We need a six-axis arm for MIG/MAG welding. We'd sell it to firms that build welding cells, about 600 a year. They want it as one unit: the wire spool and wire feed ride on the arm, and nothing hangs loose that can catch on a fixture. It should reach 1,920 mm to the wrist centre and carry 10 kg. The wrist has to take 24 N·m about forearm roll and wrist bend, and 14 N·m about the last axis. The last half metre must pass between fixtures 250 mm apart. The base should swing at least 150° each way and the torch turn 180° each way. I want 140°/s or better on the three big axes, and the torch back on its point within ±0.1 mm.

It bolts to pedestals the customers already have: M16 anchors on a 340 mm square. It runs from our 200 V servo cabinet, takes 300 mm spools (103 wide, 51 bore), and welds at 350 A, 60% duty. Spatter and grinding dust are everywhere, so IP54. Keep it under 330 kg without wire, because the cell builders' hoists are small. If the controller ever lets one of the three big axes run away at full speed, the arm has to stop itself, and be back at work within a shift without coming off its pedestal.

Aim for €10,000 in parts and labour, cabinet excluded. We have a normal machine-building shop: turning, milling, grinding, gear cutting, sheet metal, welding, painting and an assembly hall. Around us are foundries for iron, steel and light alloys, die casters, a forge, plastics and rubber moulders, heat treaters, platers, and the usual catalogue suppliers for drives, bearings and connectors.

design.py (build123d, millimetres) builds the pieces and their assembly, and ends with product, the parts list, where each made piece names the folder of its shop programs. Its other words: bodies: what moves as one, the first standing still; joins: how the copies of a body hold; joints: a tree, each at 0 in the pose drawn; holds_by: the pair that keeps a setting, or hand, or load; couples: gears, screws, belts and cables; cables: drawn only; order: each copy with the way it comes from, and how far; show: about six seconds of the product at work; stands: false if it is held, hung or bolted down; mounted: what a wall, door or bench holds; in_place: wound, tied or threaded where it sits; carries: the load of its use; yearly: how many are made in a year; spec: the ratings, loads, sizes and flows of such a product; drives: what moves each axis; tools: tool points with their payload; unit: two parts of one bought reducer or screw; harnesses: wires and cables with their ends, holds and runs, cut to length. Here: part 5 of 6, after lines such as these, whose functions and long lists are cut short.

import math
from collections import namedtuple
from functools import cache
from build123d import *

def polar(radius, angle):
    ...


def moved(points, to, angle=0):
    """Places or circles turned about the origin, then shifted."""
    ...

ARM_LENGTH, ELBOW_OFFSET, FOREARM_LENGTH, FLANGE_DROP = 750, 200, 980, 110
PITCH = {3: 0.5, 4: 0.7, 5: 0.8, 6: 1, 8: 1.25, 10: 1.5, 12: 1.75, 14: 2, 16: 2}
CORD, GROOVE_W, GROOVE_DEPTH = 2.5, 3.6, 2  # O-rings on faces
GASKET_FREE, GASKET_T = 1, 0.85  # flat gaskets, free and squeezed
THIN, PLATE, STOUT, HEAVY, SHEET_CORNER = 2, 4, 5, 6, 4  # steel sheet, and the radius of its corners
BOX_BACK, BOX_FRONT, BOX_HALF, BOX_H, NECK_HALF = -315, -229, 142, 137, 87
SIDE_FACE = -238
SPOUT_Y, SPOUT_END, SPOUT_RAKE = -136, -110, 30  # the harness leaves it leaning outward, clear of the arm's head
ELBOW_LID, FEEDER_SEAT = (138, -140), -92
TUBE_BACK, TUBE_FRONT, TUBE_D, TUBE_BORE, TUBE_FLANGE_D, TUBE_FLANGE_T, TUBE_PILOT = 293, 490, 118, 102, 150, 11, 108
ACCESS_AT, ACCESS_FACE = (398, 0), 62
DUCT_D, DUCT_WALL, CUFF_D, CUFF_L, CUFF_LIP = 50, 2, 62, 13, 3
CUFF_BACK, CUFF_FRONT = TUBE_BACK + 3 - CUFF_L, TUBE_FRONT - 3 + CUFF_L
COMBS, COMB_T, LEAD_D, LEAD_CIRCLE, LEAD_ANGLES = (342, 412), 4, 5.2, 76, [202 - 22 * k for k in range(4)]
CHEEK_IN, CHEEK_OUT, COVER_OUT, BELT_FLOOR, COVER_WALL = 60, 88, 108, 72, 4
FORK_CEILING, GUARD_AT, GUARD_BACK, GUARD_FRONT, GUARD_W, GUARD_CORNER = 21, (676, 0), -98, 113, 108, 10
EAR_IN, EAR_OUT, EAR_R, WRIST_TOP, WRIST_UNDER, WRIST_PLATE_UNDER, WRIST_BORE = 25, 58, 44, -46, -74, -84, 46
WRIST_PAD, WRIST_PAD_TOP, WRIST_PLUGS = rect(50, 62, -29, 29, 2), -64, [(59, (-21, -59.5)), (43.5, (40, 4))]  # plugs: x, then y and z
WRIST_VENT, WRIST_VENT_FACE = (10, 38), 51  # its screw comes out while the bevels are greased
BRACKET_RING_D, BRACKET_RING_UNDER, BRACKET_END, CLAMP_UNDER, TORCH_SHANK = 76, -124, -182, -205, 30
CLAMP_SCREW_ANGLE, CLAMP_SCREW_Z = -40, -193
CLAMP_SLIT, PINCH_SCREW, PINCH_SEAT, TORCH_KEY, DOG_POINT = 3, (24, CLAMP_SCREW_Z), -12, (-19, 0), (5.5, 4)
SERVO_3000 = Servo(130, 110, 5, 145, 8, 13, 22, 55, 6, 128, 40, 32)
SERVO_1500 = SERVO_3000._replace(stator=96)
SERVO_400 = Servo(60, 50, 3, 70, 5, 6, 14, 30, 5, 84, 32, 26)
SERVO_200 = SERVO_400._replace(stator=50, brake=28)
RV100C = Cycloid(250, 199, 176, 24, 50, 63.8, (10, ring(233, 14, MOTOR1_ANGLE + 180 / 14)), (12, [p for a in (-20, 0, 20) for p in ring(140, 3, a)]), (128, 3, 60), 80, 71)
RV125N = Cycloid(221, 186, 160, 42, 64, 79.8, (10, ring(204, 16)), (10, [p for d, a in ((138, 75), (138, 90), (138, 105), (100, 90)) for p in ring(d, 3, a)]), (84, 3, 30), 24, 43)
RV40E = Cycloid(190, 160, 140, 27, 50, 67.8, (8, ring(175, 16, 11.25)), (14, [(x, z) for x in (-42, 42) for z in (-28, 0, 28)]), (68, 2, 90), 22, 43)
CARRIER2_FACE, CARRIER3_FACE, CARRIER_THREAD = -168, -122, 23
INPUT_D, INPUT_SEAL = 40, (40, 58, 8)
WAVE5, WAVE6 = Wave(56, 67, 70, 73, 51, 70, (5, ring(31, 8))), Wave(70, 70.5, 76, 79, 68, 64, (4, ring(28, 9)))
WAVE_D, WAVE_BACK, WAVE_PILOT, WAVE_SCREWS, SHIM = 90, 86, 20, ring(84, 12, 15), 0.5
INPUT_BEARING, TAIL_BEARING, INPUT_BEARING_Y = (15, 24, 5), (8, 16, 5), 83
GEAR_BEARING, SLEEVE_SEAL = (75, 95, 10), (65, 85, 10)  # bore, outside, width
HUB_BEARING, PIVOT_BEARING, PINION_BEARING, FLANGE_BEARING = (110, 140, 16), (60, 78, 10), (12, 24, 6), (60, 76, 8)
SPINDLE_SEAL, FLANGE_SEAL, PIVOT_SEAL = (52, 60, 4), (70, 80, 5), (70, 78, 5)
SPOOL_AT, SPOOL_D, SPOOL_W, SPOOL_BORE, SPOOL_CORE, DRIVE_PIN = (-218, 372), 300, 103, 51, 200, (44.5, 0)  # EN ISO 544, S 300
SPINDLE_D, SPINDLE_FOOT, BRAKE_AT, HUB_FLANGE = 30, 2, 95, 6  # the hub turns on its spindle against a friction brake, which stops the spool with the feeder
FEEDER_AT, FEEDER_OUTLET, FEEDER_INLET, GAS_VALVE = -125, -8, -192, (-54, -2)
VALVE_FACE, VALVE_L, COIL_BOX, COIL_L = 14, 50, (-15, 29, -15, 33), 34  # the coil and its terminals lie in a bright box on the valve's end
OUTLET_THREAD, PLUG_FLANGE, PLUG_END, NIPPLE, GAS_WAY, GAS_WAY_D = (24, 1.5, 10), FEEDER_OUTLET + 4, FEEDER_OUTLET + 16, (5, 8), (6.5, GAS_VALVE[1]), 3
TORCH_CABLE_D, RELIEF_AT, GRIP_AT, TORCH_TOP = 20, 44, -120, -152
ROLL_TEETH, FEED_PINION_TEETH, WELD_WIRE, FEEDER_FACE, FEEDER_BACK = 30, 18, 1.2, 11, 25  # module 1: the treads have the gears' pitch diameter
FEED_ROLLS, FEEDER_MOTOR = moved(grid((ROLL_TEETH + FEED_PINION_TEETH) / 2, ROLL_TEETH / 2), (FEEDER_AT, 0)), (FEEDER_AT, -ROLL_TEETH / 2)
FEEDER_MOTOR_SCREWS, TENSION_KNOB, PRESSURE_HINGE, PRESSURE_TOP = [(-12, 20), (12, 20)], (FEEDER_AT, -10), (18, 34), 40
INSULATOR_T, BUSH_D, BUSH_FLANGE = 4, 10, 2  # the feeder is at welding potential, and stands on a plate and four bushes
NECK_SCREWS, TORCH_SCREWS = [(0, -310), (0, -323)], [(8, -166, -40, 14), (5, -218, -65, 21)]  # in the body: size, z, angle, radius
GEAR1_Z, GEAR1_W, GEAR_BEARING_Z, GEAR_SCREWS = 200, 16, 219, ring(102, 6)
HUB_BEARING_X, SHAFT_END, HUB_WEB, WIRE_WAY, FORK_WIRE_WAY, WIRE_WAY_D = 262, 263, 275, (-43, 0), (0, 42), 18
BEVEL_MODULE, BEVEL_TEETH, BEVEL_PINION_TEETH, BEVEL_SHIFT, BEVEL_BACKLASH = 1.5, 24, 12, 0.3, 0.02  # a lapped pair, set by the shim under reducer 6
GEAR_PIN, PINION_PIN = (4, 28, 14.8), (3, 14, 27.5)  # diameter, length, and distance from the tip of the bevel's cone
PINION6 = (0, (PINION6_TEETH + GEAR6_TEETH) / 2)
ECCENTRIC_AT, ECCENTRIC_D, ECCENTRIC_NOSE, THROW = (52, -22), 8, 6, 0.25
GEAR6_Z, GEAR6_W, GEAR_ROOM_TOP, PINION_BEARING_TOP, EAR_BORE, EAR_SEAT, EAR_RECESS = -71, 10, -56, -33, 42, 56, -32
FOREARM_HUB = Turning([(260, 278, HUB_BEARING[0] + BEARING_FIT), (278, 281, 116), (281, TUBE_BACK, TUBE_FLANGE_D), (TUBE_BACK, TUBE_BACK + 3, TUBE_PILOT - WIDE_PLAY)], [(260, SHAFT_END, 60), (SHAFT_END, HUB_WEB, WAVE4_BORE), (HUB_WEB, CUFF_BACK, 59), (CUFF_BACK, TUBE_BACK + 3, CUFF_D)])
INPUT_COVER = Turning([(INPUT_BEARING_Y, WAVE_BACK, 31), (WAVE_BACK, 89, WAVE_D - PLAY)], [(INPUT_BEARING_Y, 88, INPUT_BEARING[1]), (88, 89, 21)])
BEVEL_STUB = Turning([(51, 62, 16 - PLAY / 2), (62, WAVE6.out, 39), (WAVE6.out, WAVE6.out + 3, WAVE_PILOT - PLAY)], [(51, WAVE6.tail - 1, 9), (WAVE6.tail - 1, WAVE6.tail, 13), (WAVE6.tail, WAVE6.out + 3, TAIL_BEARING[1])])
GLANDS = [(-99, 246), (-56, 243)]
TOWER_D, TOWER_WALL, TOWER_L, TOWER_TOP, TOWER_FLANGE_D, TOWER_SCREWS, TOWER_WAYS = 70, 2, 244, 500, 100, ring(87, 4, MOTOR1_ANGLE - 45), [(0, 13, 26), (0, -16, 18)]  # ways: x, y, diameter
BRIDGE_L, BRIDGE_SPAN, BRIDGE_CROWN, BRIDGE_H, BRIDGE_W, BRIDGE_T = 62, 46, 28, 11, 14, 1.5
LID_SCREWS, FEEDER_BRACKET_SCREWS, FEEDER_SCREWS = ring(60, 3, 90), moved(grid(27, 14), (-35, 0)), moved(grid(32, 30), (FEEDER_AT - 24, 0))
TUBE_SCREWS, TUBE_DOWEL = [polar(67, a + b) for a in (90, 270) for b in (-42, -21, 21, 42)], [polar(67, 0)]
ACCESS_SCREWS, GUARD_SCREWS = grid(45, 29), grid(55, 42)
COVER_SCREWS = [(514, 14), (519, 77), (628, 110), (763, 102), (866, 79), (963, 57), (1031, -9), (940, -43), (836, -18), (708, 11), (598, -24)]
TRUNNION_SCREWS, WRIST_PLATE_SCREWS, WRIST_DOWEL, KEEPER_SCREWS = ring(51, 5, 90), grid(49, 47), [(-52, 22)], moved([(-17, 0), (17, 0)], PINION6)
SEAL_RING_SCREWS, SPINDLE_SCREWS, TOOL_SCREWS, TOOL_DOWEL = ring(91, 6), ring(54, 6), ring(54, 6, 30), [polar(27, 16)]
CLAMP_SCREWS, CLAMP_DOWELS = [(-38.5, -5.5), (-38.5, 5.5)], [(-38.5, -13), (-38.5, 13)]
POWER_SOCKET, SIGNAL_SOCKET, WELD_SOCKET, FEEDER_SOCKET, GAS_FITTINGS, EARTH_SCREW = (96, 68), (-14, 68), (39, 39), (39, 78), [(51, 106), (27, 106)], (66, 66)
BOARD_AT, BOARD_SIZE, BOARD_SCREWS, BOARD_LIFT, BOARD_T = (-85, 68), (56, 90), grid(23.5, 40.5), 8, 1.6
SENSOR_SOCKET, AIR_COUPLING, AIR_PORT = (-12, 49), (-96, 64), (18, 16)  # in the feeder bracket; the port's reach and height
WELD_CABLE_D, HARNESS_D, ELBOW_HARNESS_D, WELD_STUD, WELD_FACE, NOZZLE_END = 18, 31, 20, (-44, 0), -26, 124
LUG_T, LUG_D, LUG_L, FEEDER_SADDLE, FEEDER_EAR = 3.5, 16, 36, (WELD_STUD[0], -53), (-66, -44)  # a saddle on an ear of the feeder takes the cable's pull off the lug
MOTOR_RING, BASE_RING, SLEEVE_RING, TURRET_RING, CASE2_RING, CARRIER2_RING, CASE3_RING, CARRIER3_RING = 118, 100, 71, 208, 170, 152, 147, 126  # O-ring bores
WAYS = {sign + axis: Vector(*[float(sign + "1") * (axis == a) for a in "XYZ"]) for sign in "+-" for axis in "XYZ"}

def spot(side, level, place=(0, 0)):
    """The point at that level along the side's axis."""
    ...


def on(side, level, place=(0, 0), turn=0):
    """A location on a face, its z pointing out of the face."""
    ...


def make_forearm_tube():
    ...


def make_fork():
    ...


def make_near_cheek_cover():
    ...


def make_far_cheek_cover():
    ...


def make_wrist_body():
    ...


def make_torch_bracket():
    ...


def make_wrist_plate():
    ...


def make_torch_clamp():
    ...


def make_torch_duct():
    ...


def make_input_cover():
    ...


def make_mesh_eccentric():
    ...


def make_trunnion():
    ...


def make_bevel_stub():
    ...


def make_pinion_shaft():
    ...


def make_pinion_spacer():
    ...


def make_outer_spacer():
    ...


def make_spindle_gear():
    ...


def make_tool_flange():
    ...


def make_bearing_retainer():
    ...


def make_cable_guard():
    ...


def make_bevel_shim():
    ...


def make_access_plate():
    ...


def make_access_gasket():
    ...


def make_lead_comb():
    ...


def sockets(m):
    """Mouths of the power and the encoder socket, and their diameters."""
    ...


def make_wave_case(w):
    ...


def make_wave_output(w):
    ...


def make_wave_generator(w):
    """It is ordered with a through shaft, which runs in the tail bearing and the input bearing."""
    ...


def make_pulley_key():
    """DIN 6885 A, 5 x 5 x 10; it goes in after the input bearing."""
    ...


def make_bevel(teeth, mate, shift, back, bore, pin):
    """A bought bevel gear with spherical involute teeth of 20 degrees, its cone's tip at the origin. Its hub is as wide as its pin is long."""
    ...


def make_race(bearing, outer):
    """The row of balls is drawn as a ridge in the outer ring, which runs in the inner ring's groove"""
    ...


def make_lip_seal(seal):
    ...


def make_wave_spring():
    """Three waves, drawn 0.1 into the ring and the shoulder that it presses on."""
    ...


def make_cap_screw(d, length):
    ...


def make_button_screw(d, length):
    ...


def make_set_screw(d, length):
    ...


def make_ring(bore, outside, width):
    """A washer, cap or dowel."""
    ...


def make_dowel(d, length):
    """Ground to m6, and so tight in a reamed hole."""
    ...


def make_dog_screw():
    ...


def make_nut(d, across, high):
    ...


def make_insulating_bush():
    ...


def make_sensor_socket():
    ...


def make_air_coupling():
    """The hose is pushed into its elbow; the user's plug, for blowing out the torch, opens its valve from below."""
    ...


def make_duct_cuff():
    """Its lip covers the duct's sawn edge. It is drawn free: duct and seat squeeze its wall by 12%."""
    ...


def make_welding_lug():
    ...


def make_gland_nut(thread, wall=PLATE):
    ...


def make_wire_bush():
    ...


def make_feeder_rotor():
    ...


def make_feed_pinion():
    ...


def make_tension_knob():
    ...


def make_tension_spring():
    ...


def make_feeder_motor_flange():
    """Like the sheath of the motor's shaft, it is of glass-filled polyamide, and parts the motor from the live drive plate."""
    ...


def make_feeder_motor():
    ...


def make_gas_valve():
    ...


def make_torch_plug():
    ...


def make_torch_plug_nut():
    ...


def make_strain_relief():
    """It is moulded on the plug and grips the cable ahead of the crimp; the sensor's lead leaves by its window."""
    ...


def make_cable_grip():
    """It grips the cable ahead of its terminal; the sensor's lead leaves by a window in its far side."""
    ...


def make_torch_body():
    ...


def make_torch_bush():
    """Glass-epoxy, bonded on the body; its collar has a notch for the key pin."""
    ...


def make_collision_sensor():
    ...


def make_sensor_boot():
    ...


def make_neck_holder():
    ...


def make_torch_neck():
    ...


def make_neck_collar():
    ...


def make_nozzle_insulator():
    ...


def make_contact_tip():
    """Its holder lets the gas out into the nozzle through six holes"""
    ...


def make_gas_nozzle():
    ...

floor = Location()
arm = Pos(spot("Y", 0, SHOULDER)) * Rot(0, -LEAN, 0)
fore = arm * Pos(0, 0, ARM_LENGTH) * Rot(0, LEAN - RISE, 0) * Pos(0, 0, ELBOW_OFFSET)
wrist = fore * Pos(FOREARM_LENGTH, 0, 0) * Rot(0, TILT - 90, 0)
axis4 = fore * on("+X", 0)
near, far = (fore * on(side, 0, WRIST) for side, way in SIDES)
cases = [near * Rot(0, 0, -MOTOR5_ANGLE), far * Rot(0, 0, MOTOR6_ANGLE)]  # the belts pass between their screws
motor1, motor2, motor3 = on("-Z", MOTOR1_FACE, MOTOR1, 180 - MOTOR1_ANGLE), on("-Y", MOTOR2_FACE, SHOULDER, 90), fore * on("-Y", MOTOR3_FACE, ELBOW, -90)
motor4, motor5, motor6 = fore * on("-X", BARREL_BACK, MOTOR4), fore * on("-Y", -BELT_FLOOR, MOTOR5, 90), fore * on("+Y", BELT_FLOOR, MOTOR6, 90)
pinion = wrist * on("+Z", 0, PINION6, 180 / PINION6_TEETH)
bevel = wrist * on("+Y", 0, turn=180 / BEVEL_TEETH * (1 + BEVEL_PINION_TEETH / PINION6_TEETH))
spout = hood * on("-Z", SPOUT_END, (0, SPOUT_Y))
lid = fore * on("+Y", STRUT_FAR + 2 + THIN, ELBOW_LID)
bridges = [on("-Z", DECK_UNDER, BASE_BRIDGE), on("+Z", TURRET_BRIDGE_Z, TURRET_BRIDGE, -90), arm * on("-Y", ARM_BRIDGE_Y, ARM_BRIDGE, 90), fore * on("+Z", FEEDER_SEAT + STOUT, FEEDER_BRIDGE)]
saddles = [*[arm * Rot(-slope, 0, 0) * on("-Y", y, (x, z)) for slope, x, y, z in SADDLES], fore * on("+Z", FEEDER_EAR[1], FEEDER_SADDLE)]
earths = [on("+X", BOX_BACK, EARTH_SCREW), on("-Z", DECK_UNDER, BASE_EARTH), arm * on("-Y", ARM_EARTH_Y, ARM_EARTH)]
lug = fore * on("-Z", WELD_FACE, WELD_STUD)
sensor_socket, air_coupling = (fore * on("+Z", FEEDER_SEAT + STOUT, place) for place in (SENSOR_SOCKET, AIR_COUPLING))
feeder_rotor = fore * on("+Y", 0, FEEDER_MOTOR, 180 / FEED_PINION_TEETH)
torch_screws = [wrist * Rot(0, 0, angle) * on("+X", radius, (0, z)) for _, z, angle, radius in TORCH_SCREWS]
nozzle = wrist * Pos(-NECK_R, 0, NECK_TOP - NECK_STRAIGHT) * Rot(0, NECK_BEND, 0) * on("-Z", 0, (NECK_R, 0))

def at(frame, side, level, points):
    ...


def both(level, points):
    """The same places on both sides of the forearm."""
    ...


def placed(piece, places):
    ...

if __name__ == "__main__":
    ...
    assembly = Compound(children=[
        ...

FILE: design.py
        fore * on("+Z", 0, TENSION_KNOB) * make_tension_knob(),  # Tension knob-1
        fore * on("+Z", PRESSURE_TOP, TENSION_KNOB) * make_tension_spring(),  # Tension spring-1
        fore * on("+Y", FEEDER_BACK, FEEDER_MOTOR) * make_feeder_motor_flange(),  # Feeder motor flange-1
        fore * on("+Y", FEEDER_BACK, FEEDER_MOTOR) * make_feeder_motor(),  # Feeder motor-1
        feeder_rotor * make_feeder_rotor(),  # Feeder rotor-1
        feeder_rotor * make_feed_pinion(),  # Feed pinion-1
        *placed(make_cap_screw(5, 16), at(fore, "-Y", FEEDER_FACE + 5, moved(FEEDER_MOTOR_SCREWS, FEEDER_MOTOR, 180))),  # Feeder motor screw
        fore * on("+Y", VALVE_FACE, GAS_VALVE) * make_gas_valve(),  # Gas valve-1
        fore * make_torch_plug(),  # Torch plug-1
        axis4 * make_torch_plug_nut(),  # Torch plug nut-1
        fore * make_strain_relief(),  # Strain relief-1
        sensor_socket * make_sensor_socket(),  # Sensor socket-1
        sensor_socket * on("-Z", -STOUT) * make_nut(8, 11, 3),  # Sensor socket nut-1
        air_coupling * make_air_coupling(),  # Air coupling-1
        air_coupling * make_gland_nut(12, STOUT),  # Air coupling nut-1
        *placed(make_insulating_bush(), at(fore, "-Z", FEEDER_SEAT, FEEDER_SCREWS)),  # Insulating bush
        *placed(make_ring(6.4, 12, 1.6), at(fore, "-Z", FEEDER_SEAT - BUSH_FLANGE, FEEDER_SCREWS)),  # Feeder washer
        *placed(make_cap_screw(6, 20), at(fore, "-Z", FEEDER_SEAT - BUSH_FLANGE - 1.6, FEEDER_SCREWS)),  # Feeder screw
        lug * make_welding_lug(),  # Welding lug-1
        lug * Pos(0, 0, LUG_T) * make_ring(8.4, 18, 2),  # Welding stud washer-1
        lug * Pos(0, 0, LUG_T + 2) * make_cap_screw(8, 20),  # Welding stud-1
        *placed(make_wire_bush(), [fore * on("-X", FOREARM_HUB.outer[0][0], WIRE_WAY), fore * on("-X", TUBE_FRONT, FORK_WIRE_WAY)]),  # Wire bush
        fore * make_forearm_tube(),  # Forearm tube-1
        *placed(make_cap_screw(6, 20), at(fore, "+X", TUBE_BACK + TUBE_FLANGE_T, TUBE_SCREWS) + at(fore, "-X", TUBE_FRONT - TUBE_FLANGE_T, TUBE_SCREWS)),  # Tube screw
        axis4 * Pos(0, 0, CUFF_BACK + CUFF_LIP) * make_torch_duct(),  # Torch duct-1
        *placed(make_duct_cuff(), [fore * on("+X", CUFF_BACK), fore * on("-X", CUFF_FRONT)]),  # Duct cuff
        *placed(make_lead_comb(), [fore * on("+X", x - COMB_T / 2) for x in COMBS]),  # Lead comb
        *placed(make_access_gasket(), both(ACCESS_FACE, [ACCESS_AT])),  # Access gasket
        *placed(make_access_plate(), both(ACCESS_FACE + GASKET_T, [ACCESS_AT])),  # Access plate

        *placed(make_button_screw(4, 10), both(ACCESS_FACE + GASKET_T + THIN, moved(ACCESS_SCREWS, ACCESS_AT))),  # Access plate screw
        fore * make_fork(),  # Fork-1
        fore * on("-Z", FORK_CEILING, GUARD_AT) * make_cable_guard(),  # Cable guard-1
        *placed(make_button_screw(4, 8), at(fore, "-Z", FORK_CEILING - THIN, moved(GUARD_SCREWS, GUARD_AT))),  # Cable guard screw
        fore * make_near_cheek_cover(),  # Near cheek cover-1
        fore * make_far_cheek_cover(),  # Far cheek cover-1
        *placed(make_cap_screw(4, 20), both(CHEEK_OUT + 12, COVER_SCREWS)),  # Cheek cover screw
        cases[0] * make_wave_case(WAVE5),  # Reducer 5 case-1
        wrist * on("-Y", 0) * make_wave_output(WAVE5),  # Reducer 5 output-1
        near * make_wave_generator(WAVE5),  # Reducer 5 generator-1
        cases[1] * make_wave_case(WAVE6),  # Reducer 6 case-1
        bevel * make_wave_output(WAVE6),  # Reducer 6 output-1
        far * make_wave_generator(WAVE6),  # Reducer 6 generator-1
        *placed(make_pulley_key(), [near, far]),  # Pulley key
        cases[1] * Pos(0, 0, WAVE6.seat - SHIM) * make_bevel_shim(),  # Bevel shim-1
        *placed(make_input_cover(), cases),  # Input cover
        *placed(make_race(INPUT_BEARING, False), [case * Pos(0, 0, INPUT_BEARING_Y) for case in cases]),  # Input bearing inner
        *placed(make_race(INPUT_BEARING, True), [case * Pos(0, 0, INPUT_BEARING_Y) for case in cases]),  # Input bearing outer
        *placed(make_race(TAIL_BEARING, False), [near * Pos(0, 0, WAVE5.tail), far * Pos(0, 0, WAVE6.tail)]),  # Tail bearing inner
        *placed(make_race(TAIL_BEARING, True), [near * Pos(0, 0, WAVE5.tail), far * Pos(0, 0, WAVE6.tail)]),  # Tail bearing outer
        *placed(make_cap_screw(3, 25), at(cases[0], "+Z", INPUT_COVER.outer[-1][1], WAVE_SCREWS)),  # Reducer 5 screw
        *placed(make_cap_screw(3, 20), at(cases[1], "+Z", INPUT_COVER.outer[-1][1], WAVE_SCREWS)),  # Wrist reducer screw
        wrist * make_wrist_body(),  # Wrist body-1
        *placed(make_set_screw(6, 8), [wrist * on("+X", *plug) for plug in WRIST_PLUGS]),  # Wrist grease plug
        wrist * on("+Z", WRIST_VENT_FACE, WRIST_VENT) * make_cap_screw(5, 10),  # Wrist vent screw-1
        *placed(make_cap_screw(5, 35), at(wrist, "+Y", EAR_RECESS, WAVE5.screws[1])),  # Wrist hub screw
        near * Pos(0, 0, CHEEK_IN + 1) * make_lip_seal(PIVOT_SEAL),  # Pivot seal-1
        wrist * on("+Y", 0, turn=180) * make_trunnion(),  # Trunnion-1
        *placed(make_cap_screw(3, 16), at(wrist, "+Y", EAR_SEAT + 9.5, TRUNNION_SCREWS)),  # Trunnion screw
        far * Pos(0, 0, 59.5) * make_race(PIVOT_BEARING, False),  # Pivot bearing inner-1
        far * Pos(0, 0, 59.5) * make_race(PIVOT_BEARING, True),  # Pivot bearing outer-1
        wrist * on("+Y", EAR_IN + 1) * make_ring(0, EAR_BORE, 4),  # Ear cap-1
        bevel * make_bevel_stub(),  # Bevel stub-1
        *placed(make_cap_screw(4, 10), at(bevel, "-Z", 66.5, WAVE6.screws[1])),  # Bevel stub screw
        bevel * Pos(0, 0, PINION6[1]) * make_bevel(BEVEL_TEETH, BEVEL_PINION_TEETH, -BEVEL_SHIFT, BEVEL_STUB.outer[0][1] - PINION6[1], 16, GEAR_PIN),  # Bevel gear-1
        bevel * on("+X", -GEAR_PIN[1] / 2, (0, PINION6[1] + GEAR_PIN[2])) * make_dowel(*GEAR_PIN[:2]),  # Bevel gear pin-1
        pinion * on("-Z", 0) * make_bevel(BEVEL_PINION_TEETH, BEVEL_TEETH, BEVEL_SHIFT, -PINION_BEARING_TOP, 8, PINION_PIN),  # Bevel pinion-1
        pinion * on("+X", -PINION_PIN[1] / 2, (0, -PINION_PIN[2])) * make_dowel(*PINION_PIN[:2]),  # Bevel pinion pin-1
        pinion * make_pinion_shaft(),  # Pinion shaft-1
        pinion * Pos(0, 0, GEAR_ROOM_TOP + PINION_BEARING[2]) * make_pinion_spacer(),  # Pinion spacer-1
        pinion * Pos(0, 0, GEAR_ROOM_TOP + PINION_BEARING[2]) * make_outer_spacer(),  # Outer spacer-1
        *placed(make_race(PINION_BEARING, False), [pinion * Pos(0, 0, z) for z in (GEAR_ROOM_TOP, PINION_BEARING_TOP - PINION_BEARING[2])]),  # Pinion bearing inner
        *placed(make_race(PINION_BEARING, True), [pinion * Pos(0, 0, z) for z in (GEAR_ROOM_TOP, PINION_BEARING_TOP - PINION_BEARING[2])]),  # Pinion bearing outer
        pinion * Pos(0, 0, PINION_BEARING_TOP) * make_wave_spring(),  # Wave spring-1
        *placed(make_ring(4.3, 12, 1), at(wrist, "-Z", GEAR_ROOM_TOP, KEEPER_SCREWS)),  # Keeper washer
        *placed(make_button_screw(4, 8), at(wrist, "-Z", GEAR_ROOM_TOP - 1, KEEPER_SCREWS)),  # Keeper screw
        wrist * on("-Z", GEAR_ROOM_TOP + SPINDLE_SEAL[2]) * make_lip_seal(SPINDLE_SEAL),  # Spindle seal-1
        wrist * make_wrist_plate(),  # Wrist plate-1
        *placed(make_cap_screw(4, 12), at(wrist, "-Z", WRIST_UNDER - 5, WRIST_PLATE_SCREWS)),  # Wrist plate screw
        *placed(make_dowel(4, 12), at(wrist, "+Z", WRIST_UNDER - 6, WRIST_DOWEL)),  # Wrist dowel
        wrist * Pos(*ECCENTRIC_AT) * make_mesh_eccentric(),  # Mesh eccentric-1
        wrist * Pos(0, 0, WRIST_PLATE_UNDER) * make_race(FLANGE_BEARING, False),  # Flange bearing inner-1
        wrist * Pos(0, 0, WRIST_PLATE_UNDER) * make_race(FLANGE_BEARING, True),  # Flange bearing outer-1
        wrist * make_bearing_retainer(),  # Bearing retainer-1
        *placed(make_cap_screw(3, 10), at(wrist, "-Z", -87.5, SEAL_RING_SCREWS)),  # Retainer screw
        wrist * Pos(0, 0, -91) * make_lip_seal(FLANGE_SEAL),  # Flange seal-1
        wrist * make_spindle_gear(),  # Spindle gear-1
        wrist * make_tool_flange(),  # Tool flange-1
        *placed(make_cap_screw(3, 20), at(wrist, "-Z", -95, SPINDLE_SCREWS)),  # Spindle screw
        wrist * on("+Z", -2 - FLANGE_DROP, TOOL_DOWEL[0]) * make_dowel(4, 10),  # Tool dowel-1
        wrist * make_torch_bracket(),  # Torch bracket-1
        *placed(make_cap_screw(4, 20), at(wrist, "-Z", BRACKET_RING_UNDER + 5, TOOL_SCREWS)),  # Torch bracket screw
        wrist * make_torch_clamp(),  # Torch clamp-1
        *placed(make_cap_screw(5, 30), at(wrist, "-Z", BRACKET_END - 17, CLAMP_SCREWS)),  # Torch clamp screw
        *placed(make_dowel(3, 12), at(wrist, "-Z", BRACKET_END + 7, CLAMP_DOWELS) + at(wrist, "-Z", CLAMP_UNDER + 10, [TORCH_KEY])),  # Torch dowel
        wrist * on("-X", PINCH_SEAT, PINCH_SCREW) * make_cap_screw(6, 25),  # Pinch screw-1
        wrist * Rot(0, 0, CLAMP_SCREW_ANGLE) * on("+X", TORCH_SHANK / 2 + 13.5, (0, CLAMP_SCREW_Z)) * make_dog_screw(),  # Torch set screw-1
        wrist * make_cable_grip(),  # Cable grip-1
        wrist * make_torch_body(),  # Torch body-1
        *placed(make_set_screw(8, 10), torch_screws[:1]),  # Cable lock screw
        *placed(make_set_screw(5, 10), torch_screws[1:]),  # Liner screw
        wrist * make_torch_bush(),  # Torch bush-1
        wrist * make_collision_sensor(),  # Collision sensor-1
        wrist * make_sensor_boot(),  # Sensor boot-1
        wrist * make_neck_holder(),  # Neck holder-1
        *placed(make_cap_screw(5, 10), at(wrist, "-Y", -24, NECK_SCREWS)),  # Neck screw
        wrist * make_torch_neck(),  # Torch neck-1
        nozzle * make_neck_collar(),  # Neck collar-1
        nozzle * make_nozzle_insulator(),  # Nozzle insulator-1
        nozzle * make_contact_tip(),  # Contact tip-1
        nozzle * make_gas_nozzle(),  # Gas nozzle-1
    ])


# ---- The product

# The foundry delivers iron stress-relieved and A356 treated to T6, and 42CrMo4 comes quenched and tempered; the process sheets start from there
IRON, A356, ALU, ALLOY, C45, S355, SHEET = "ductile iron", "aluminium A356", "aluminium 6061-T6", "alloy steel 42CrMo4", "steel C45", "structural steel S355", "mild steel S235"
BLUE, BLACK, POWDER = "#1766dc paint", "#26262a paint", "#2c2c2e paint"
MOTOR_3000 = "AC servo motor 200 V 3 kW, 14.3 N m, 3,500 rpm at most, frame 130, with 24 V brake and absolute encoder"
MOTOR_1500 = "AC servo motor 200 V 1.5 kW, 4.8 N m, frame 130, with 24 V brake and absolute encoder"
MOTOR_400 = "AC servo motor 200 V 400 W, 1.27 N m, frame 60, with 24 V brake and absolute encoder"
MOTOR_200 = "AC servo motor 200 V 200 W, 0.64 N m, frame 60, with 24 V brake and absolute encoder"
REDUCER1, REDUCER2, REDUCER3 = "hollow cycloidal reducer RV-100C, 36.75:1", "cycloidal reducer RV-125N, 121:1", "cycloidal reducer RV-40E, 121:1"
REDUCER4, REDUCER5, REDUCER6 = "hollow strain wave reducer size 32, 50:1", "strain wave reducer size 20, 100:1, with output bearing", "flat strain wave reducer size 20, 30:1, with output bearing"
FEEDER, TORCH = "four-roll wire feed motor 24 V 80 W, complete with drive plate, encoder and gas valve", "robot MIG torch 350 A, 22 degree neck, with collision sensor"
SPOOL_HUB = "spool hub 50 mm with spindle and friction brake"
TORCH_PLUG = "central torch plug 400 A with union nut, strain relief, and sealed nipples for wire and gas"


def made(folder, material, finish, **more):
    return {"folder": folder, "material": material, "finish": finish, **more}


def bought(name, finish, grams, **more):
    return {"bought": name, "finish": finish, "grams": grams, **more}


def screw(name):
    # Cap screws are class 12.9. Every screw and stud goes in with medium threadlocker, which also seals the plugs and the holes that open into grease; it isn't drawn
    return {"bought": name, "finish": "blackened steel"}


def rubber(name):
    return {"bought": name, "finish": "black rubber", "material": "rubber NBR"}


def thread(male, d, pitch, start, end, place=(0, 0), axis="Z"):
    return {"male": male, "d": d, "pitch": pitch, "from": list(spot(axis, start, place)), "to": list(spot(axis, end, place))}


def tapped(d, points, start, end, axis="Z"):
    return [thread(False, d, PITCH[d], start, end, p, axis) for p in points]


def each(name, last, first=1):
    return [f"{name}-{k}" for k in range(first, last + 1)]


def one(*names):
    return [f"{name}-1" for name in names]


def point(frame, *xyz):
    return list((frame * Pos(*xyz)).position)


def way(frame, *xyz):
    """A direction of that frame, given by a side or by three numbers."""
    local = WAYS[xyz[0]] if len(xyz) == 1 else Vector(*xyz).normalized()
    return list((frame * Pos(local)).position - frame.position)


def put(copies, frame=None, side=None, travel=60):
    copies = [copies if copies[0] == "@" or "-" in copies else copies + "-1"] if isinstance(copies, str) else copies
    return {"put": copies, "from": way(frame, side), "travel": travel} if side else {"put": copies}


def group(name, *steps):
    return {"group": name, "steps": list(steps)}


def motor_parts(k):
    return one(*[f"Motor {k} {part}" for part in ("stator", "rotor", "brake", "encoder")])


def cycloid_parts(k, cranks):
    return one(f"Reducer {k} case", f"Reducer {k} carrier") + each(f"Reducer {k} disc", 2) + each(f"Reducer {k} crank", cranks)


def wave_parts(k):
    return one(*[f"Reducer {k} {part}" for part in ("case", "output", "generator")])


def races(name, k=1):
    return [f"{name} inner-{k}", f"{name} outer-{k}"]


def belt_motor(k, frame):
    n = k - 3
    return group(f"motor {k}", put(motor_parts(k)), put(f"Motor plate-{n}", frame, "+Z"), put(each("Small motor screw", 4 * n, 4 * n - 3), frame, "-Z", 150),
                 put(f"Small pulley-{n}", frame, "+Z"), put(f"Small pulley screw-{n}", frame, "+X"))


def tube_screws(first, along):
    """They come in between the tube's flanges from above and from below."""
    return [{"put": each("Tube screw", k + 3, k), "path": [[24 * c for c in way(fore, along, 0, 0)], [140 * c for c in way(fore, 0, 0, up)]]} for k, up in ((first, 1), (first + 4, -1))]


def hinge(name, on_body, moves, frame, side, limits=None):
    return {"name": name, "type": "hinge", "on": on_body, "moves": moves, "at": point(frame, 0, 0, 0), "axis": way(frame, side), **({"range": limits} if limits else {})}


def drive(k, rated, peak, speed, **more):
    return {"joint": f"axis {k}", "by": motor_parts(k)[:2], "rated": rated, "peak": peak, "speed": speed, "brake": True, **more}


def pose(*angles, fed=0, **timing):
    feed = 1200 * fed
    return {"move": {**{f"axis {k}": a for k, a in enumerate(angles, 1)}, "wire feed": feed, "spool": feed * FEED_PINION_TEETH / SPOOL_CORE}, **timing}


# ---- Wiring

AXES = range(1, 7)
WELD_AMPS = 270  # the steady current that heats as much as 350 A at 60% duty
PHASES = {1: ("AWG12 PTFE", 14.4), 2: ("AWG12 PTFE", 14.4), 3: ("AWG16", 6), 4: ("AWG22", 2.6), 5: ("AWG22", 1.5), 6: ("AWG22", 1.5)}
FEEDER_WIRES = [("FEED+", "feeder.1", "AWG20 flex red", 3.5), ("FEED-", "feeder.2", "AWG20 flex black", 3.5), ("VALVE+", "coil.1", "AWG26 flex orange", 0.2), ("VALVE-", "coil.2", "AWG26 flex brown", 0.2)]
FEEDER_SIGNALS = [("FEED_5V", "red", 0.05), ("FEED_0V", "blue", 0.05), ("FEED_A+", "green", 0.01), ("FEED_A-", "yellow", 0.01), ("FEED_B+", "grey", 0.01), ("FEED_B-", "pink", 0.01)]
MOTORS = dict(zip(AXES, zip((motor1, motor2, motor3, motor4, motor5, motor6), (SERVO_3000, SERVO_3000, SERVO_1500, SERVO_400, SERVO_200, SERVO_200))))


def end(copy, by, frame, xyz, side, **more):
    return {"on": copy + "-1", "by": by, "at": point(frame, *xyz), "out": way(frame, side), **more}


def grip(copy, frame, xyz, *along):
    return {"by": copy, "at": point(frame, *xyz), "along": way(frame, *along)}


def tie(k, bundle, aside=0):
    return {"tie": f"Tie bridge-{k}", "at": point(bridges[k - 1], 0, aside, BRIDGE_H + bundle / 2), "along": way(bridges[k - 1], "+X")}


def breakout(frame, xyz, *along):
    return {"at": point(frame, *xyz), "along": way(frame, *along)}


def covered(cover, *via):
    return {"via": list(via), "cover": cover}


def led(frame, *points):
    return [point(frame, *xyz) for xyz in points]


def motor_plugs(k):
    frame, servo = MOTORS[k]
    (power, _), (signal, _) = sockets(servo)
    if k > 4:
        return {f"m{k}": end(f"Motor {k} encoder", "Micro-Fit 2x3", frame, power, "+Y", row=way(frame, "+Z"), keyed="by the length of its branch"),
                f"e{k}": end(f"Motor {k} encoder", "Micro-Fit 2x4", frame, signal, "+Y", row=way(frame, "+Z"), keyed="by the length of its branch")}
    angled = {"exit": way(frame, "-Z" if k == 1 else "-X")} if k in (1, 3) else {}
    seat, plug = "brake" if k < 4 else "encoder", "M23 6" if k < 3 else "M17 7"
    return {f"m{k}": end(f"Motor {k} {seat}", plug, frame, power, "+Y", keyed="by the length of its branch", **angled),
            f"e{k}": end(f"Motor {k} encoder", "M12 8", frame, signal, "+Y", keyed="by the length of its branch", **angled)}


def on_comb(name, x):
    """The point at x on the line along which that lead passes the combs."""
    return x, *polar(LEAD_CIRCLE / 2, WRIST_LEADS[name])


def forearm_plugs(side, other):
    """The plug pairs behind the forearm's access plate, at which the wrist unit parts."""
    return {f"{name} joint": {"by": "Micro-Fit 2x3" if name[0] == "m" else "Micro-Fit 2x4", "body": "forearm", "at": point(fore, *on_comb(name, sum(COMBS) / 2)), "out": way(fore, side),
                              "row": way(fore, 0, *polar(1, angle)), "keyed": "by a numbered marker sleeve", "after": "Tube screw-9", "mates": f"{other}.{name} joint"}
            for name, angle in WRIST_LEADS.items()}


def comb_holds(k):
    return {f"{name} comb": {**grip(f"Lead comb-{k}", fore, on_comb(name, COMBS[k - 1]), "+X"), "after": "Tube screw-9"} for name in WRIST_LEADS}


def earth_ring(k, *out):
    return {"on": f"Earth screw-{k}", "by": "ring M5", "at": point(earths[k - 1], 0, 0, 1), "out": way(earths[k - 1], *out), "row": way(earths[k - 1], "+Z")}


def motor_wires(k, start, first, to):
    size, amps = PHASES[k]
    brake = 0.8 if k < 4 else 0.3
    cores = [(f"U{k}", size, "red", amps), (f"V{k}", size, "white", amps), (f"W{k}", size, "black", amps), ("PE", size, "green-yellow", 0), (f"BRAKE{k}+", "AWG24", "brown", brake), (f"BRAKE{k}-", "AWG24", "blue", brake)]
    return [[net, f"{start}.{first + pin}", f"{to}.{pin}", f"{gauge} flex {colour}", load] for pin, (net, gauge, colour, load) in enumerate(cores, 1)]


def encoder_cable(k, start, pins, to):
    cores = [(f"ENC{k}_5V", "red", 0.15), (f"ENC{k}_0V", "black", 0.15), (f"ENC{k}_D+", "blue", 0.02), (f"ENC{k}_D-", "white", 0.02), ("VBAT", "orange", 0.001), ("GND", "grey", 0.001), (f"ENC{k}_SCREEN", "green", 0)]
    return {"kind": "6x0.14 screened robot cable, twisted pairs, with drain wire", "d": 4.6, "from": start, "to": to,
            "cores": [[net, str(first), str(pin), colour, amps] for pin, (first, (net, colour, amps)) in enumerate(zip(pins, cores), 1)]}


def signal_pins(k):
    """Four to the cabinet, two spare contacts at which the battery's leads join the screened cable, and one for the screen."""
    return [*range(4 * k - 3, 4 * k + 1), 23 + 2 * k, 24 + 2 * k, 36 + k]


def sensor_cable(start, pins, to):
    return {"kind": "2x0.14 PTFE robot cable", "d": 3, "from": start, "to": to, "cores": [["SHOCK+", str(pins[0]), "1", "white", 0.01], ["SHOCK-", str(pins[1]), "3", "violet", 0.01]]}


PLUG_TAIL = 27
WRIST_LEADS = dict(zip(("m5", "e5", "e6", "m6"), LEAD_ANGLES))
JOINT = {k: " joint" * (k > 4) for k in AXES}
# It is finished and tested on the bench, with side plate, conduit and hood threaded on; its plugs pass the sleeve, the tower, the strut and the wire ways, whose grommets are split.
body_harness = {
    "name": "Body", "after": "Feeder screw-1",
    "ends": {
        "power": end("Power socket", "heavy-duty 42", floor, (BOX_BACK + 2, *POWER_SOCKET), "+X", drawn="Power socket insert-1", amps=16, keyed="pin insert"),
        "signal": end("Signal socket", "heavy-duty 42", floor, (BOX_BACK + 2, *SIGNAL_SOCKET), "+X", drawn="Signal socket insert-1", amps=10, keyed="socket insert"),
        "feed in": end("Feeder socket", "M23 12", floor, (BOX_BACK + 7, *FEEDER_SOCKET), "+X", drawn="Feeder socket insert-1"),
        "gas in": end("Gas fitting", "fitting", floor, (BOX_BACK + 7, *GAS_FITTINGS[0]), "+X"),
        "air in": end("Gas fitting", "fitting", floor, (BOX_BACK + 7, *GAS_FITTINGS[1]), "+X", on="Gas fitting-2"),
        "earth": earth_ring(1, "+Y"), "base earth": earth_ring(2, "-X"), "arm earth": earth_ring(3, "+X"),
        "battery": {"board": "Battery board-1", "ref": "J1"},
        **{name: plug for k in AXES[:4] for name, plug in motor_plugs(k).items()}, **forearm_plugs("-X", "Wrist"),
        "feeder": end("Feeder motor", "M17 12", fore, (FEEDER_AT, 88, FEEDER_MOTOR[1]), "+Y", exit=way(fore, 1, 0, -1)),
        "valve": end("Gas valve", "fitting", fore, (GAS_VALVE[0], 26, GAS_VALVE[1] - 12), "-Z"),
        "coil": end("Gas valve", "spade 2.8", fore, (GAS_VALVE[0] + COIL_BOX[0], VALVE_FACE + VALVE_L + COIL_L - 15, GAS_VALVE[1] - 22), "-X", row=way(fore, "+Z"), pitch=7),
        "air": end("Air coupling", "fitting", air_coupling, (AIR_PORT[0], 0, AIR_PORT[1]), "+X"),
        "sensor": end("Sensor socket", "mould", sensor_socket, (0, 0, -STOUT - 5), "-Z"),
    },
    "holds": {
        "base": tie(1, 26, -8), "turret": tie(2, 22, -8), "low": tie(3, HARNESS_D), "bracket": tie(4, 12),
        "box": breakout(floor, (-172, 8, 62), "+X"),
        "tower": grip("Tower grommet-1", floor, (*TOWER_WAYS[0][:2], TOWER_TOP - 6), "+Z"),
        "motors": breakout(floor, (-60, 22, 585), -1, 0.15, 0),
        "gland": grip("Harness gland-1", floor, spot("Y", SIDE_FACE - 12, GLANDS[0]), "-Y"),
        "spout": grip("Spout grommet-1", spout, (0, 0, -4), 0, *polar(1, 90 - SPOUT_RAKE)),
        "lid": grip("Lid grommet-1", lid, (0, 0, 0), "+Z"),
        "elbow": breakout(lid, (0, 0, 26), "+Z"),
        "hub": grip("Wire bush-1", fore, (274, *WIRE_WAY), "+X"),
        "tube": breakout(fore, (297.7, -42, 2), 1, 0.1, 0.2), **comb_holds(1),
    },
    "runs": [
        # These leads let the connector plate stand 70 off the base.
        covered("braid", "power", 228, [-262, 104, 60], [-256, 64, 32], [-226, 52, 50], "box"), covered("braid", "signal", 218, [-268, -30, 84], [-240, -46, 62], [-215, -24, 48], "box"),
        covered("sleeve", "feed in", 212, [-266, 30, 84], [-246, -10, 100], [-226, -24, 74], "box"), ["gas in", 220, [-268, 70, 110], [-236, 66, 92], [-226, 44, 68], "box"],
        ["air in", 218, [-272, 8, 112], [-250, -36, 110], [-222, -36, 82], "box"], ["earth", 232, [-285, 72, 26], [-250, 40, 16], [-212, 30, 30], "box"],
        covered("sleeve", "battery", 255, [-262, -104, 60], [-250, -70, 30], [-215, -44, 66], "box"), ["base earth", 165, [-140, 48, 74], [-190, 44, 66], "box"],
        covered("braid", "box", 48, "base"),
        covered("braid", "base", 542, [-65, 10, 58], [-14, 12, 74], [0, 13, 130], [0, 13, 300], "tower"),
        covered("braid", "tower", 130, [-14, 15, 560], "motors"),
        covered("sleeve", "motors", 235, [-120, 50, 560], "m1"), covered("sleeve", "motors", 195, [-105, 55, 565], "e1"),
        covered("sleeve", "tower", 180, [2, 36, 560], [4, 76, 535], "m2"), covered("sleeve", "tower", 250, [4, 40, 580], [16, 104, 550], "e2"),
        covered("braid", "motors", 440, [-112, 30, 555], [-124, 26, 440], [-124, 26, 320], [-125, 2, 256], "turret"),
        covered("braid", "turret", 202, [-122, -120, 246], [-102, -185, 246], "gland"),
        covered("conduit 23", "gland", 665, [-108, -300, 262], [-99, -335, 316], [-49, -338, 412], [14, -305, 502], [64, -265, 590], "low"),
        ["low", 110, *led(arm, (30, -220, 150), (48, -200, 150)), "arm earth"],
        # The conduit ends in the lower arm: a soft sleeve takes the tighter bends of axis 3.
        covered("sleeve", "low", 765, *led(arm, (0, -245, 330), (0, -250, 440), (0, -218, 555), (0, -204, 630)), [-25, -204, 1188], [-14, -192, 1290], "spout"),
        covered("braid", "spout", 342, *led(fore, (168, -120, -42), (192, -100, -22), (196, -50, -30), (182, -8, -66), (146, -5, -122)), "lid", 26, "elbow"),
        covered("sleeve", "elbow", 65, "m3"), covered("sleeve", "elbow", 140, *led(fore, (130, 115, -135)), "e3"),
        covered("sleeve", "elbow", 150, *led(fore, (195, 108, -125)), "m4"), covered("sleeve", "elbow", 178, *led(fore, (195, 128, -122)), "e4"),
        covered("braid", "elbow", 215, *led(fore, (115, 92, -105), (60, 72, -85)), "bracket"),
        covered("sleeve", "bracket", 127, *led(fore, (-70, 88, -68)), "feeder"), ["bracket", 95, *led(fore, (-60, 50, -64)), "valve"], ["bracket", 47, "air"],
        covered("sleeve", "bracket", 120, *led(fore, (-70, 76, -62), (-100, 82, -50)), "coil"), ["elbow", 195, *led(fore, (112, 86, -118), (50, 62, -118), (4, 50, -122)), "sensor"],
        covered("braid", "spout", 342, *led(fore, (180, -126, -10), (212, -120, 35), (198, -78, 25), (212, -48, 3)), "hub", 24, "tube"),
        *[covered("sleeve", "tube", length, f"{name} comb", PLUG_TAIL, f"{name} joint") for name, length in zip(WRIST_LEADS, (51, 45, 47, 55))],
    ],
    "wires": [*[wire for k in AXES for wire in motor_wires(k, "power", 6 * k - 6, f"m{k}{JOINT[k]}")],
              *[["PE", f"power.{pin}", f"{name}.1", f"{size} flex green-yellow"] for pin, (name, size) in enumerate((("earth", "AWG12"), ("base earth", "AWG12"), ("arm earth", "AWG16")), 37)],
              *[[net, f"battery.{2 * k - 1 + n}", f"signal.{signal_pins(k)[4 + n]}", f"AWG26 flex {colour}", 0.001] for k in AXES for n, (net, colour) in enumerate((("VBAT", "orange"), ("GND", "grey")))],
              *[[net, f"feed in.{pin}", to, size, amps] for pin, (net, to, size, amps) in enumerate(FEEDER_WIRES, 1)]],
    "cables": [*[encoder_cable(k, "signal", signal_pins(k), f"e{k}{JOINT[k]}") for k in AXES],
               {"kind": "6x0.14 screened robot cable, twisted pairs", "d": 4.6, "from": "feed in", "to": "feeder",
                "cores": [[net, str(pin), str(pin), colour, amps] for pin, (net, colour, amps) in enumerate(FEEDER_SIGNALS, len(FEEDER_WIRES) + 1)]},
               sensor_cable("feed in", (11, 12), "sensor"),
               {"kind": "black PU hose 6x4", "d": 6, "from": "gas in", "to": "valve"}, {"kind": "black PU hose 6x4", "d": 6, "from": "air in", "to": "air"}],
}
wrist_harness = {
    "name": "Wrist", "after": "Fork-1",
    "ends": {**forearm_plugs("+X", "Body"), **motor_plugs(5), **motor_plugs(6)},
    "holds": {"fork": grip("Wire bush-2", fore, (508, *FORK_WIRE_WAY), "+X"), "tube": breakout(fore, (478.2, -2, 41.5), 1, 0.2, 0.05), **comb_holds(2)},
    "runs": [
        *[covered("sleeve", f"{name} joint", PLUG_TAIL, f"{name} comb", length, *led(fore, (448, *polar(LEAD_CIRCLE / 2, WRIST_LEADS[name] / 2 + 48))), "tube") for name, length in zip(WRIST_LEADS, (105, 95, 84, 76))],
        covered("braid", "tube", 30, "fork"),
        # The leads reach out of the motors' windows.
        covered("sleeve", "fork", 178, *led(fore, (545, 22, 44), (547, 44, 66), (545, 24, 90), (546, -2, 84)), "m6"),
        covered("sleeve", "fork", 170, *led(fore, (545, 20, 48), (546, 30, 72), (544, 8, 90), (546, -15, 76)), "e6"),
        *[covered("sleeve", "fork", length, *led(fore, (560, -30, z), (600, -47, z), (645, -42, z), (662, 0, z)), plug) for plug, z, length in (("m5", 72, 262), ("e5", 50, 257))],
    ],
    "wires": [wire for k in AXES[4:] for wire in motor_wires(k, f"m{k} joint", 0, f"m{k}")],
    "cables": [encoder_cable(k, f"e{k} joint", range(1, 8), f"e{k}") for k in AXES[4:]],
}
# A torsion lead of 48 mm2: three fine-stranded ropes lie loose in one sleeve, and are crimped together at each end.
welding_cable = {
    "name": "Welding cable", "after": "Feeder screw-1",
    "ends": {"socket": end("Welding socket", "screw", floor, (BOX_BACK + 7, *WELD_SOCKET), "+X", pitch=3, amps=400, mm2=50),
             "lug": end("Welding lug", "mould", lug, (0, LUG_L, LUG_D / 2 - 0.5), "+Y", pitch=3, amps=400, mm2=50)},
    "holds": {"base": tie(1, WELD_CABLE_D, 14), "tower": grip("Tower grommet-1", floor, (*TOWER_WAYS[1][:2], TOWER_TOP - 6), "+Z"), "turret": tie(2, WELD_CABLE_D, 13),
              "gland": grip("Welding gland-1", floor, spot("Y", SIDE_FACE - 12, GLANDS[1]), "-Y"),
              **{f"saddle {k}": grip(f"Saddle-{k}", saddle, (0, 0, WELD_CABLE_D / 2 + 1), "+Y") for k, saddle in enumerate(saddles, 1)}},
    "runs": [
        covered("sleeve", "socket", 272, [-262, 24, 30], [-215, -34, 24], [-172, -44, 48], "base", 534, [-70, -14, 60], [-22, -15, 66], [-2, -16, 120], [0, -16, 300], "tower"),
        covered("sleeve", "tower", 530, [-14, -14, 555], [-52, -10, 578], [-92, -6, 550], [-100, -2, 440], [-102, 10, 320], [-104, -8, 256], "turret", 212, [-96, -115, 242], [-64, -175, 242], "gland"),
        covered("sleeve", "gland", 650, [-66, -295, 245], [-69, -345, 274], [-36, -370, 365], [34, -345, 494], [78, -325, 602], "saddle 1", 282, *led(arm, (0, -317, 400)), "saddle 2"),
        covered("sleeve", "saddle 2", 510, [-19, -270, 1080], [-71, -240, 1206], [-106, -190, 1305], [-128, -130, 1352], "saddle 3", 17, "lug"),
    ],
    "wires": [["WELD+", f"socket.{k}", f"lug.{k}", "16 mm2 silicone black", WELD_AMPS / 3] for k in (1, 2, 3)],
}
# A torsion cable of 50 mm2 for the 400 degrees of axes 4 and 6: five thin ropes, the gas hose, the wire's liner and the sensor's pair lie loose in one sleeve.
# None is over 6.5 across, so that each bears 500 degrees a metre, and all stand 180 C, against 90 C in its core.
torch_cable = {
    "name": "Torch cable", "after": "Strain relief-1",
    "ends": {"feeder": end("Torch plug", "mould", fore, (PLUG_END, 0, 0), "+X", amps=400, mm2=50), "torch": end("Torch body", "screw", wrist, (0, 0, TORCH_TOP), "+Z", amps=400, mm2=50),
             "socket": end("Sensor socket", "M8 3", sensor_socket, (0, 0, 10), "+Z"), "sensor": end("Collision sensor", "M8 3", wrist, (0, 27, -244), "+Y", exit=way(wrist, "+Z"))},
    "holds": {"relief": grip("Strain relief-1", fore, (RELIEF_AT, 0, 0), "+X"), "grip": grip("Cable grip-1", wrist, (0, 0, GRIP_AT), "-Z")},
    "runs": [covered("sleeve", "feeder", 36, "relief", 1070, *led(fore, (90, 0, 0), (300, 0, 3), (420, 0, 10), (530, 0, -2), (660, 0, -20), (780, 0, 7), (870, 0, 44), (940, 0, 26), (976, 0, -45)), "grip", 30, "torch"),
             ["relief", 110, *led(fore, (22, 14, 0), (4, 40, -8)), "socket"], ["grip", 140, *led(wrist, (0, 14, -140), (0, 40, -175)), "sensor"]],
    "wires": [["WELD+", "feeder.1", "torch.1", "10 mm2 silicone black", WELD_AMPS / 5] for _ in range(5)],  # they share one crimp at each end
    "cables": [{"kind": "PTFE gas hose 4x2.5", "d": 4, "from": "feeder", "to": "torch"}, {"kind": "PTFE hose 4x2, the wire's liner", "d": 4, "from": "feeder", "to": "torch"}, sensor_cable("socket", (1, 3), "sensor")],
}
harnesses = [body_harness, wrist_harness, welding_cable, torch_cable]

product = {
    "name": "Six-axis welding robot arm",
    "yearly": 600,
    "pieces": {
        "Base": made("base", IRON, BLUE),
        "Floor plate": made("floor_plate", SHEET, POWDER),
        "Floor plate screw": screw("ISO7380 M4x8"),
        "Connector plate": made("connector_plate", SHEET, POWDER),
        "Connector plate screw": screw("ISO4762 M5x12"),
        "Power socket": bought("modular heavy-duty connector 10B with single lever, 42 pins of up to 16 A, male", "grey paint", 130),
        "Power socket insert": bought("modular heavy-duty connector 10B with single lever, 42 pins of up to 16 A, male", "grey plastic", 70),
        "Signal socket": bought("heavy-duty connector 10B with single lever, 42 pins 10 A, female", "grey paint", 130),
        "Signal socket insert": bought("heavy-duty connector 10B with single lever, 42 pins 10 A, female", "grey plastic", 70),
        "Socket screw": screw("ISO4762 M4x8"),
        "Welding socket": bought("insulated welding cable panel socket 50-70, 400 A", "black plastic", 110, threads=[thread(True, 32, 1.5, 0, -PLATE - 7)]),
        "Welding socket nut": bought("locknut M32x1.5", "nickel", 16, threads=[thread(False, 32, 1.5, -PLATE, -PLATE - 5)]),
        "Feeder socket": bought("M23 panel socket, 12 crimp pins", "nickel", 60, threads=[thread(True, 20, 1.5, 0, -PLATE - 7)]),
        "Feeder socket insert": bought("M23 panel socket, 12 crimp pins", "grey plastic", 8),
        "Feeder socket nut": bought("locknut M20x1.5", "nickel", 10, threads=[thread(False, 20, 1.5, -PLATE, -PLATE - 5)]),
        "Gas fitting": bought("push-in bulkhead union 6 mm", "nickel", 20, threads=[thread(True, 12, 1.5, 0, -PLATE - 7)]),
        "Gas fitting nut": bought("locknut M12x1.5", "nickel", 6, threads=[thread(False, 12, 1.5, -PLATE, -PLATE - 5)]),
        "Earth screw": {"bought": "ISO4762 M5x10", "finish": "zinc steel"},
        "Earth nut": {"bought": "ISO4032 M5"},
        "Earth washer": bought("serrated lock washer DIN 6798 A 5.3", "zinc steel", 0.3),
        "Battery hatch": made("battery_hatch", SHEET, POWDER),
        "Hatch gasket": rubber("die-cut flat gasket, 1 mm"),
        "Hatch screw": screw("ISO4762 M3x8"),

        "Board spacer": bought("hexagon spacer M3x8, male and female", "brass", 2, threads=[thread(True, 3, 0.5, 0, -PLATE), thread(False, 3, 0.5, BOARD_LIFT, 2)]),
        "Battery board": made("battery_board", "FR4", "green"),
        "Board screw": screw("ISO4762 M3x6"),
        "Cable sleeve": made("cable_sleeve", C45, "steel"),
        "Sleeve screw": screw("ISO4762 M5x16"),
        "Turret stop pin": made("turret_stop_pin", S355, "blackened steel"),
        "Turret buffer": bought("polyurethane buffer sleeve 30x40x24, 90 Shore A", "black rubber", 16),
        "Stop pin washer": bought("large washer DIN 9021, 6.4x18x1.6", "zinc steel", 2.8),
        "Stop pin screw": screw("ISO4762 M6x12"),
        "Outlet plug": screw("ISO4026 M16x16"),
        "Sleeve ring": rubber(f"ORING {SLEEVE_RING}x{CORD}"),
        "Tie bridge": made("tie_bridge", "steel DC01", "zinc steel"),
        "Bridge screw": screw("ISO7380 M5x8"),
        "Base ring": rubber(f"ORING {BASE_RING}x{CORD}"),
        "Reducer 1 case": bought(REDUCER1, "steel", 6200),
        "Reducer 1 carrier": bought(REDUCER1, "steel", 8100, threads=tapped(*RV100C.carrier_screws, 0, CARRIER_THREAD)),
        "Reducer 1 disc": bought(REDUCER1, "steel", 1400),
        "Reducer 1 crank": bought(REDUCER1, "steel", 230),
        "Reducer 1 input": bought(REDUCER1, "steel", 1100, threads=tapped(5, GEAR_SCREWS, GEAR1_Z, GEAR1_Z - 8)),
        "Carrier 1 screw": screw("ISO4762 M12x40"),
        "Case 1 screw": screw("ISO4762 M10x40"),
        "Centre gear": made("centre_gear", ALLOY, "steel"),
        "Centre gear screw": screw("ISO4762 M5x16"),
        "Gear bearing inner": bought("ball bearing 61815, 75x95x10", "steel", 60),
        "Gear bearing outer": bought("ball bearing 61815, 75x95x10", "steel", 90),
        "Sleeve seal": rubber("radial lip seal %dx%dx%d" % SLEEVE_SEAL),
        "Turret ring": rubber(f"ORING {TURRET_RING}x{CORD}"),
        "Turret": made("turret", IRON, BLUE),
        "Stop block": made("stop_block", C45, BLUE),
        "Stop block screw": screw("ISO7380 M10x30"),
        "Tower flange": made("tower_flange", SHEET, POWDER),
        "Tower tube": made("tower_tube", SHEET, POWDER),
        "Tower screw": screw("ISO4762 M5x12"),
        "Tower grommet": rubber("split two-way sealing grommet 66, for 26 and 18"),
        "Motor 1 stator": bought(MOTOR_3000, BLACK, 7200),
        "Motor 1 rotor": bought(MOTOR_3000, "steel", 2600, threads=tapped(8, [(0, 0)], 55, 35)),
        "Motor 1 brake": bought(MOTOR_3000, BLACK, 1500),
        "Motor 1 encoder": bought(MOTOR_3000, BLACK, 300),
        "Turret pinion": made("turret_pinion", ALLOY, "steel"),
        "Pinion washer": bought("washer DIN 440, 9x28x3", "steel", 13),
        "Pinion screw": screw("ISO7380 M8x20"),
        "Motor 2 stator": bought(MOTOR_3000, BLACK, 7200),
        "Motor 2 rotor": bought(MOTOR_3000, "steel", 2600, threads=tapped(8, [(0, 0)], 55, 35)),
        "Motor 2 brake": bought(MOTOR_3000, BLACK, 1500),
        "Motor 2 encoder": bought(MOTOR_3000, BLACK, 300),
        "Reducer 2 case": bought(REDUCER2, "steel", 4500),
        "Reducer 2 carrier": bought(REDUCER2, "steel", 6100, threads=tapped(*RV125N.carrier_screws, 0, CARRIER_THREAD)),
        "Reducer 2 disc": bought(REDUCER2, "steel", 1200),
        "Reducer 2 crank": bought(REDUCER2, "steel", 300),
        "Reducer 2 input": bought(REDUCER2, "steel", 480),
        "Motor 3 stator": bought(MOTOR_1500, BLACK, 4900),
        "Motor 3 rotor": bought(MOTOR_1500, "steel", 1800, threads=tapped(8, [(0, 0)], 55, 35)),
        "Motor 3 brake": bought(MOTOR_1500, BLACK, 1500),
        "Motor 3 encoder": bought(MOTOR_1500, BLACK, 300),
        "Reducer 3 case": bought(REDUCER3, "steel", 3400),
        "Reducer 3 carrier": bought(REDUCER3, "steel", 3700, threads=tapped(*RV40E.carrier_screws, 0, CARRIER_THREAD)),
        "Reducer 3 disc": bought(REDUCER3, "steel", 750),
        "Reducer 3 crank": bought(REDUCER3, "steel", 250),
        "Reducer 3 input": bought(REDUCER3, "steel", 450),
        "Input gear screw": screw("ISO4762 M8x30"),
        "Input seal": rubber("radial lip seal %dx%dx%d" % INPUT_SEAL),
        "Motor ring": rubber(f"ORING {MOTOR_RING}x{CORD}"),
        "Large motor screw": screw("ISO4762 M8x25"),
        "Case 2 ring": rubber(f"ORING {CASE2_RING}x{CORD}"),
        "Case 2 screw": screw("ISO4762 M10x40"),
        "Shoulder stop pin": made("shoulder_stop_pin", S355, "blackened steel"),
        "Shoulder buffer": bought("polyurethane buffer sleeve 30x46x37, 90 Shore A", "black rubber", 42),
        "Shoulder pin screw": screw("ISO4762 M10x45"),
        "Side plate": made("side_plate", SHEET, POWDER),
        "Side plate screw": {"bought": "ISO7380 M4x12", "finish": "zinc steel"},
        "Harness gland": bought("conduit gland M32", "white plastic", 40, threads=[thread(True, 32, 1.5, 0, -PLATE - 7)]),
        "Harness gland nut": bought("locknut M32x1.5", "nickel", 16, threads=[thread(False, 32, 1.5, -PLATE, -PLATE - 5)]),
        "Welding gland": bought("cable gland M25", "white plastic", 22, threads=[thread(True, 25, 1.5, 0, -PLATE - 7)]),
        "Welding gland nut": bought("locknut M25x1.5", "nickel", 12, threads=[thread(False, 25, 1.5, -PLATE, -PLATE - 5)]),
        "Deck cover": made("deck_cover", SHEET, "dark grey paint"),
        "Deck cover screw": screw("ISO4762 M4x8"),
        "Eye bolt": bought("eye bolt DIN 580 M16, 500 kg at 45 degrees", "zinc steel", 280, threads=[thread(True, 16, PITCH[16], 0, -27)]),
        "Blanking screw": screw("ISO4762 M12x16"),
        "Spool arm": made("spool_arm", SHEET, POWDER),
        "Spool arm screw": screw("ISO4762 M8x20"),
        "Spool spindle": bought(SPOOL_HUB, "zinc steel", 180, threads=tapped(12, [(0, 0)], 0, 24)),
        "Spool hub": bought(SPOOL_HUB, "black plastic", 140, threads=[thread(True, 44, 3, HUB_FLANGE + SPOOL_W + 14, HUB_FLANGE + SPOOL_W)]),
        "Spool hub screw": screw("ISO4762 M12x25"),
        "Wire spool": bought("spool D300 with 5 kg of welding wire", "light grey plastic", 5700, prop=True),
        "Spool nut": bought("spool hub nut", "black plastic", 40, threads=[thread(False, 44, 3, 0, 14)]),
        "Conduit fitting": bought("insulating wire conduit fitting, polyamide with a ceramic inlet", "black plastic", 8, material="PA6-GF30", threads=[thread(True, 12, 1.5, 0, -HEAVY - 7)]),
        "Conduit fitting nut": bought("polyamide locknut M12x1.5", "black plastic", 1, material="PA6-GF30", threads=[thread(False, 12, 1.5, -HEAVY, -HEAVY - 5)]),
        "Lower arm": made("lower_arm", IRON, BLUE),
        "Carrier 2 ring": rubber(f"ORING {CARRIER2_RING}x{CORD}"),
        "Carrier 3 ring": rubber(f"ORING {CARRIER3_RING}x{CORD}"),
        "Carrier 2 screw": screw("ISO4762 M10x45"),
        "Carrier 3 screw": screw("ISO4762 M14x45"),
        "Grease plug": screw("ISO4026 M8x10"),
        "Saddle": bought("two-hole cable saddle 18 mm", "blackened steel", 12),
        "Saddle screw": screw("ISO4762 M5x10"),
        "Arm stop pin": bought("hardened dowel pin ISO 8734, 25x70", "blackened steel", 267),
        "Arm buffer": bought("polyurethane buffer sleeve 25x40x42, 90 Shore A", "black rubber", 39),
        "Elbow housing": made("elbow_housing", A356, BLUE),
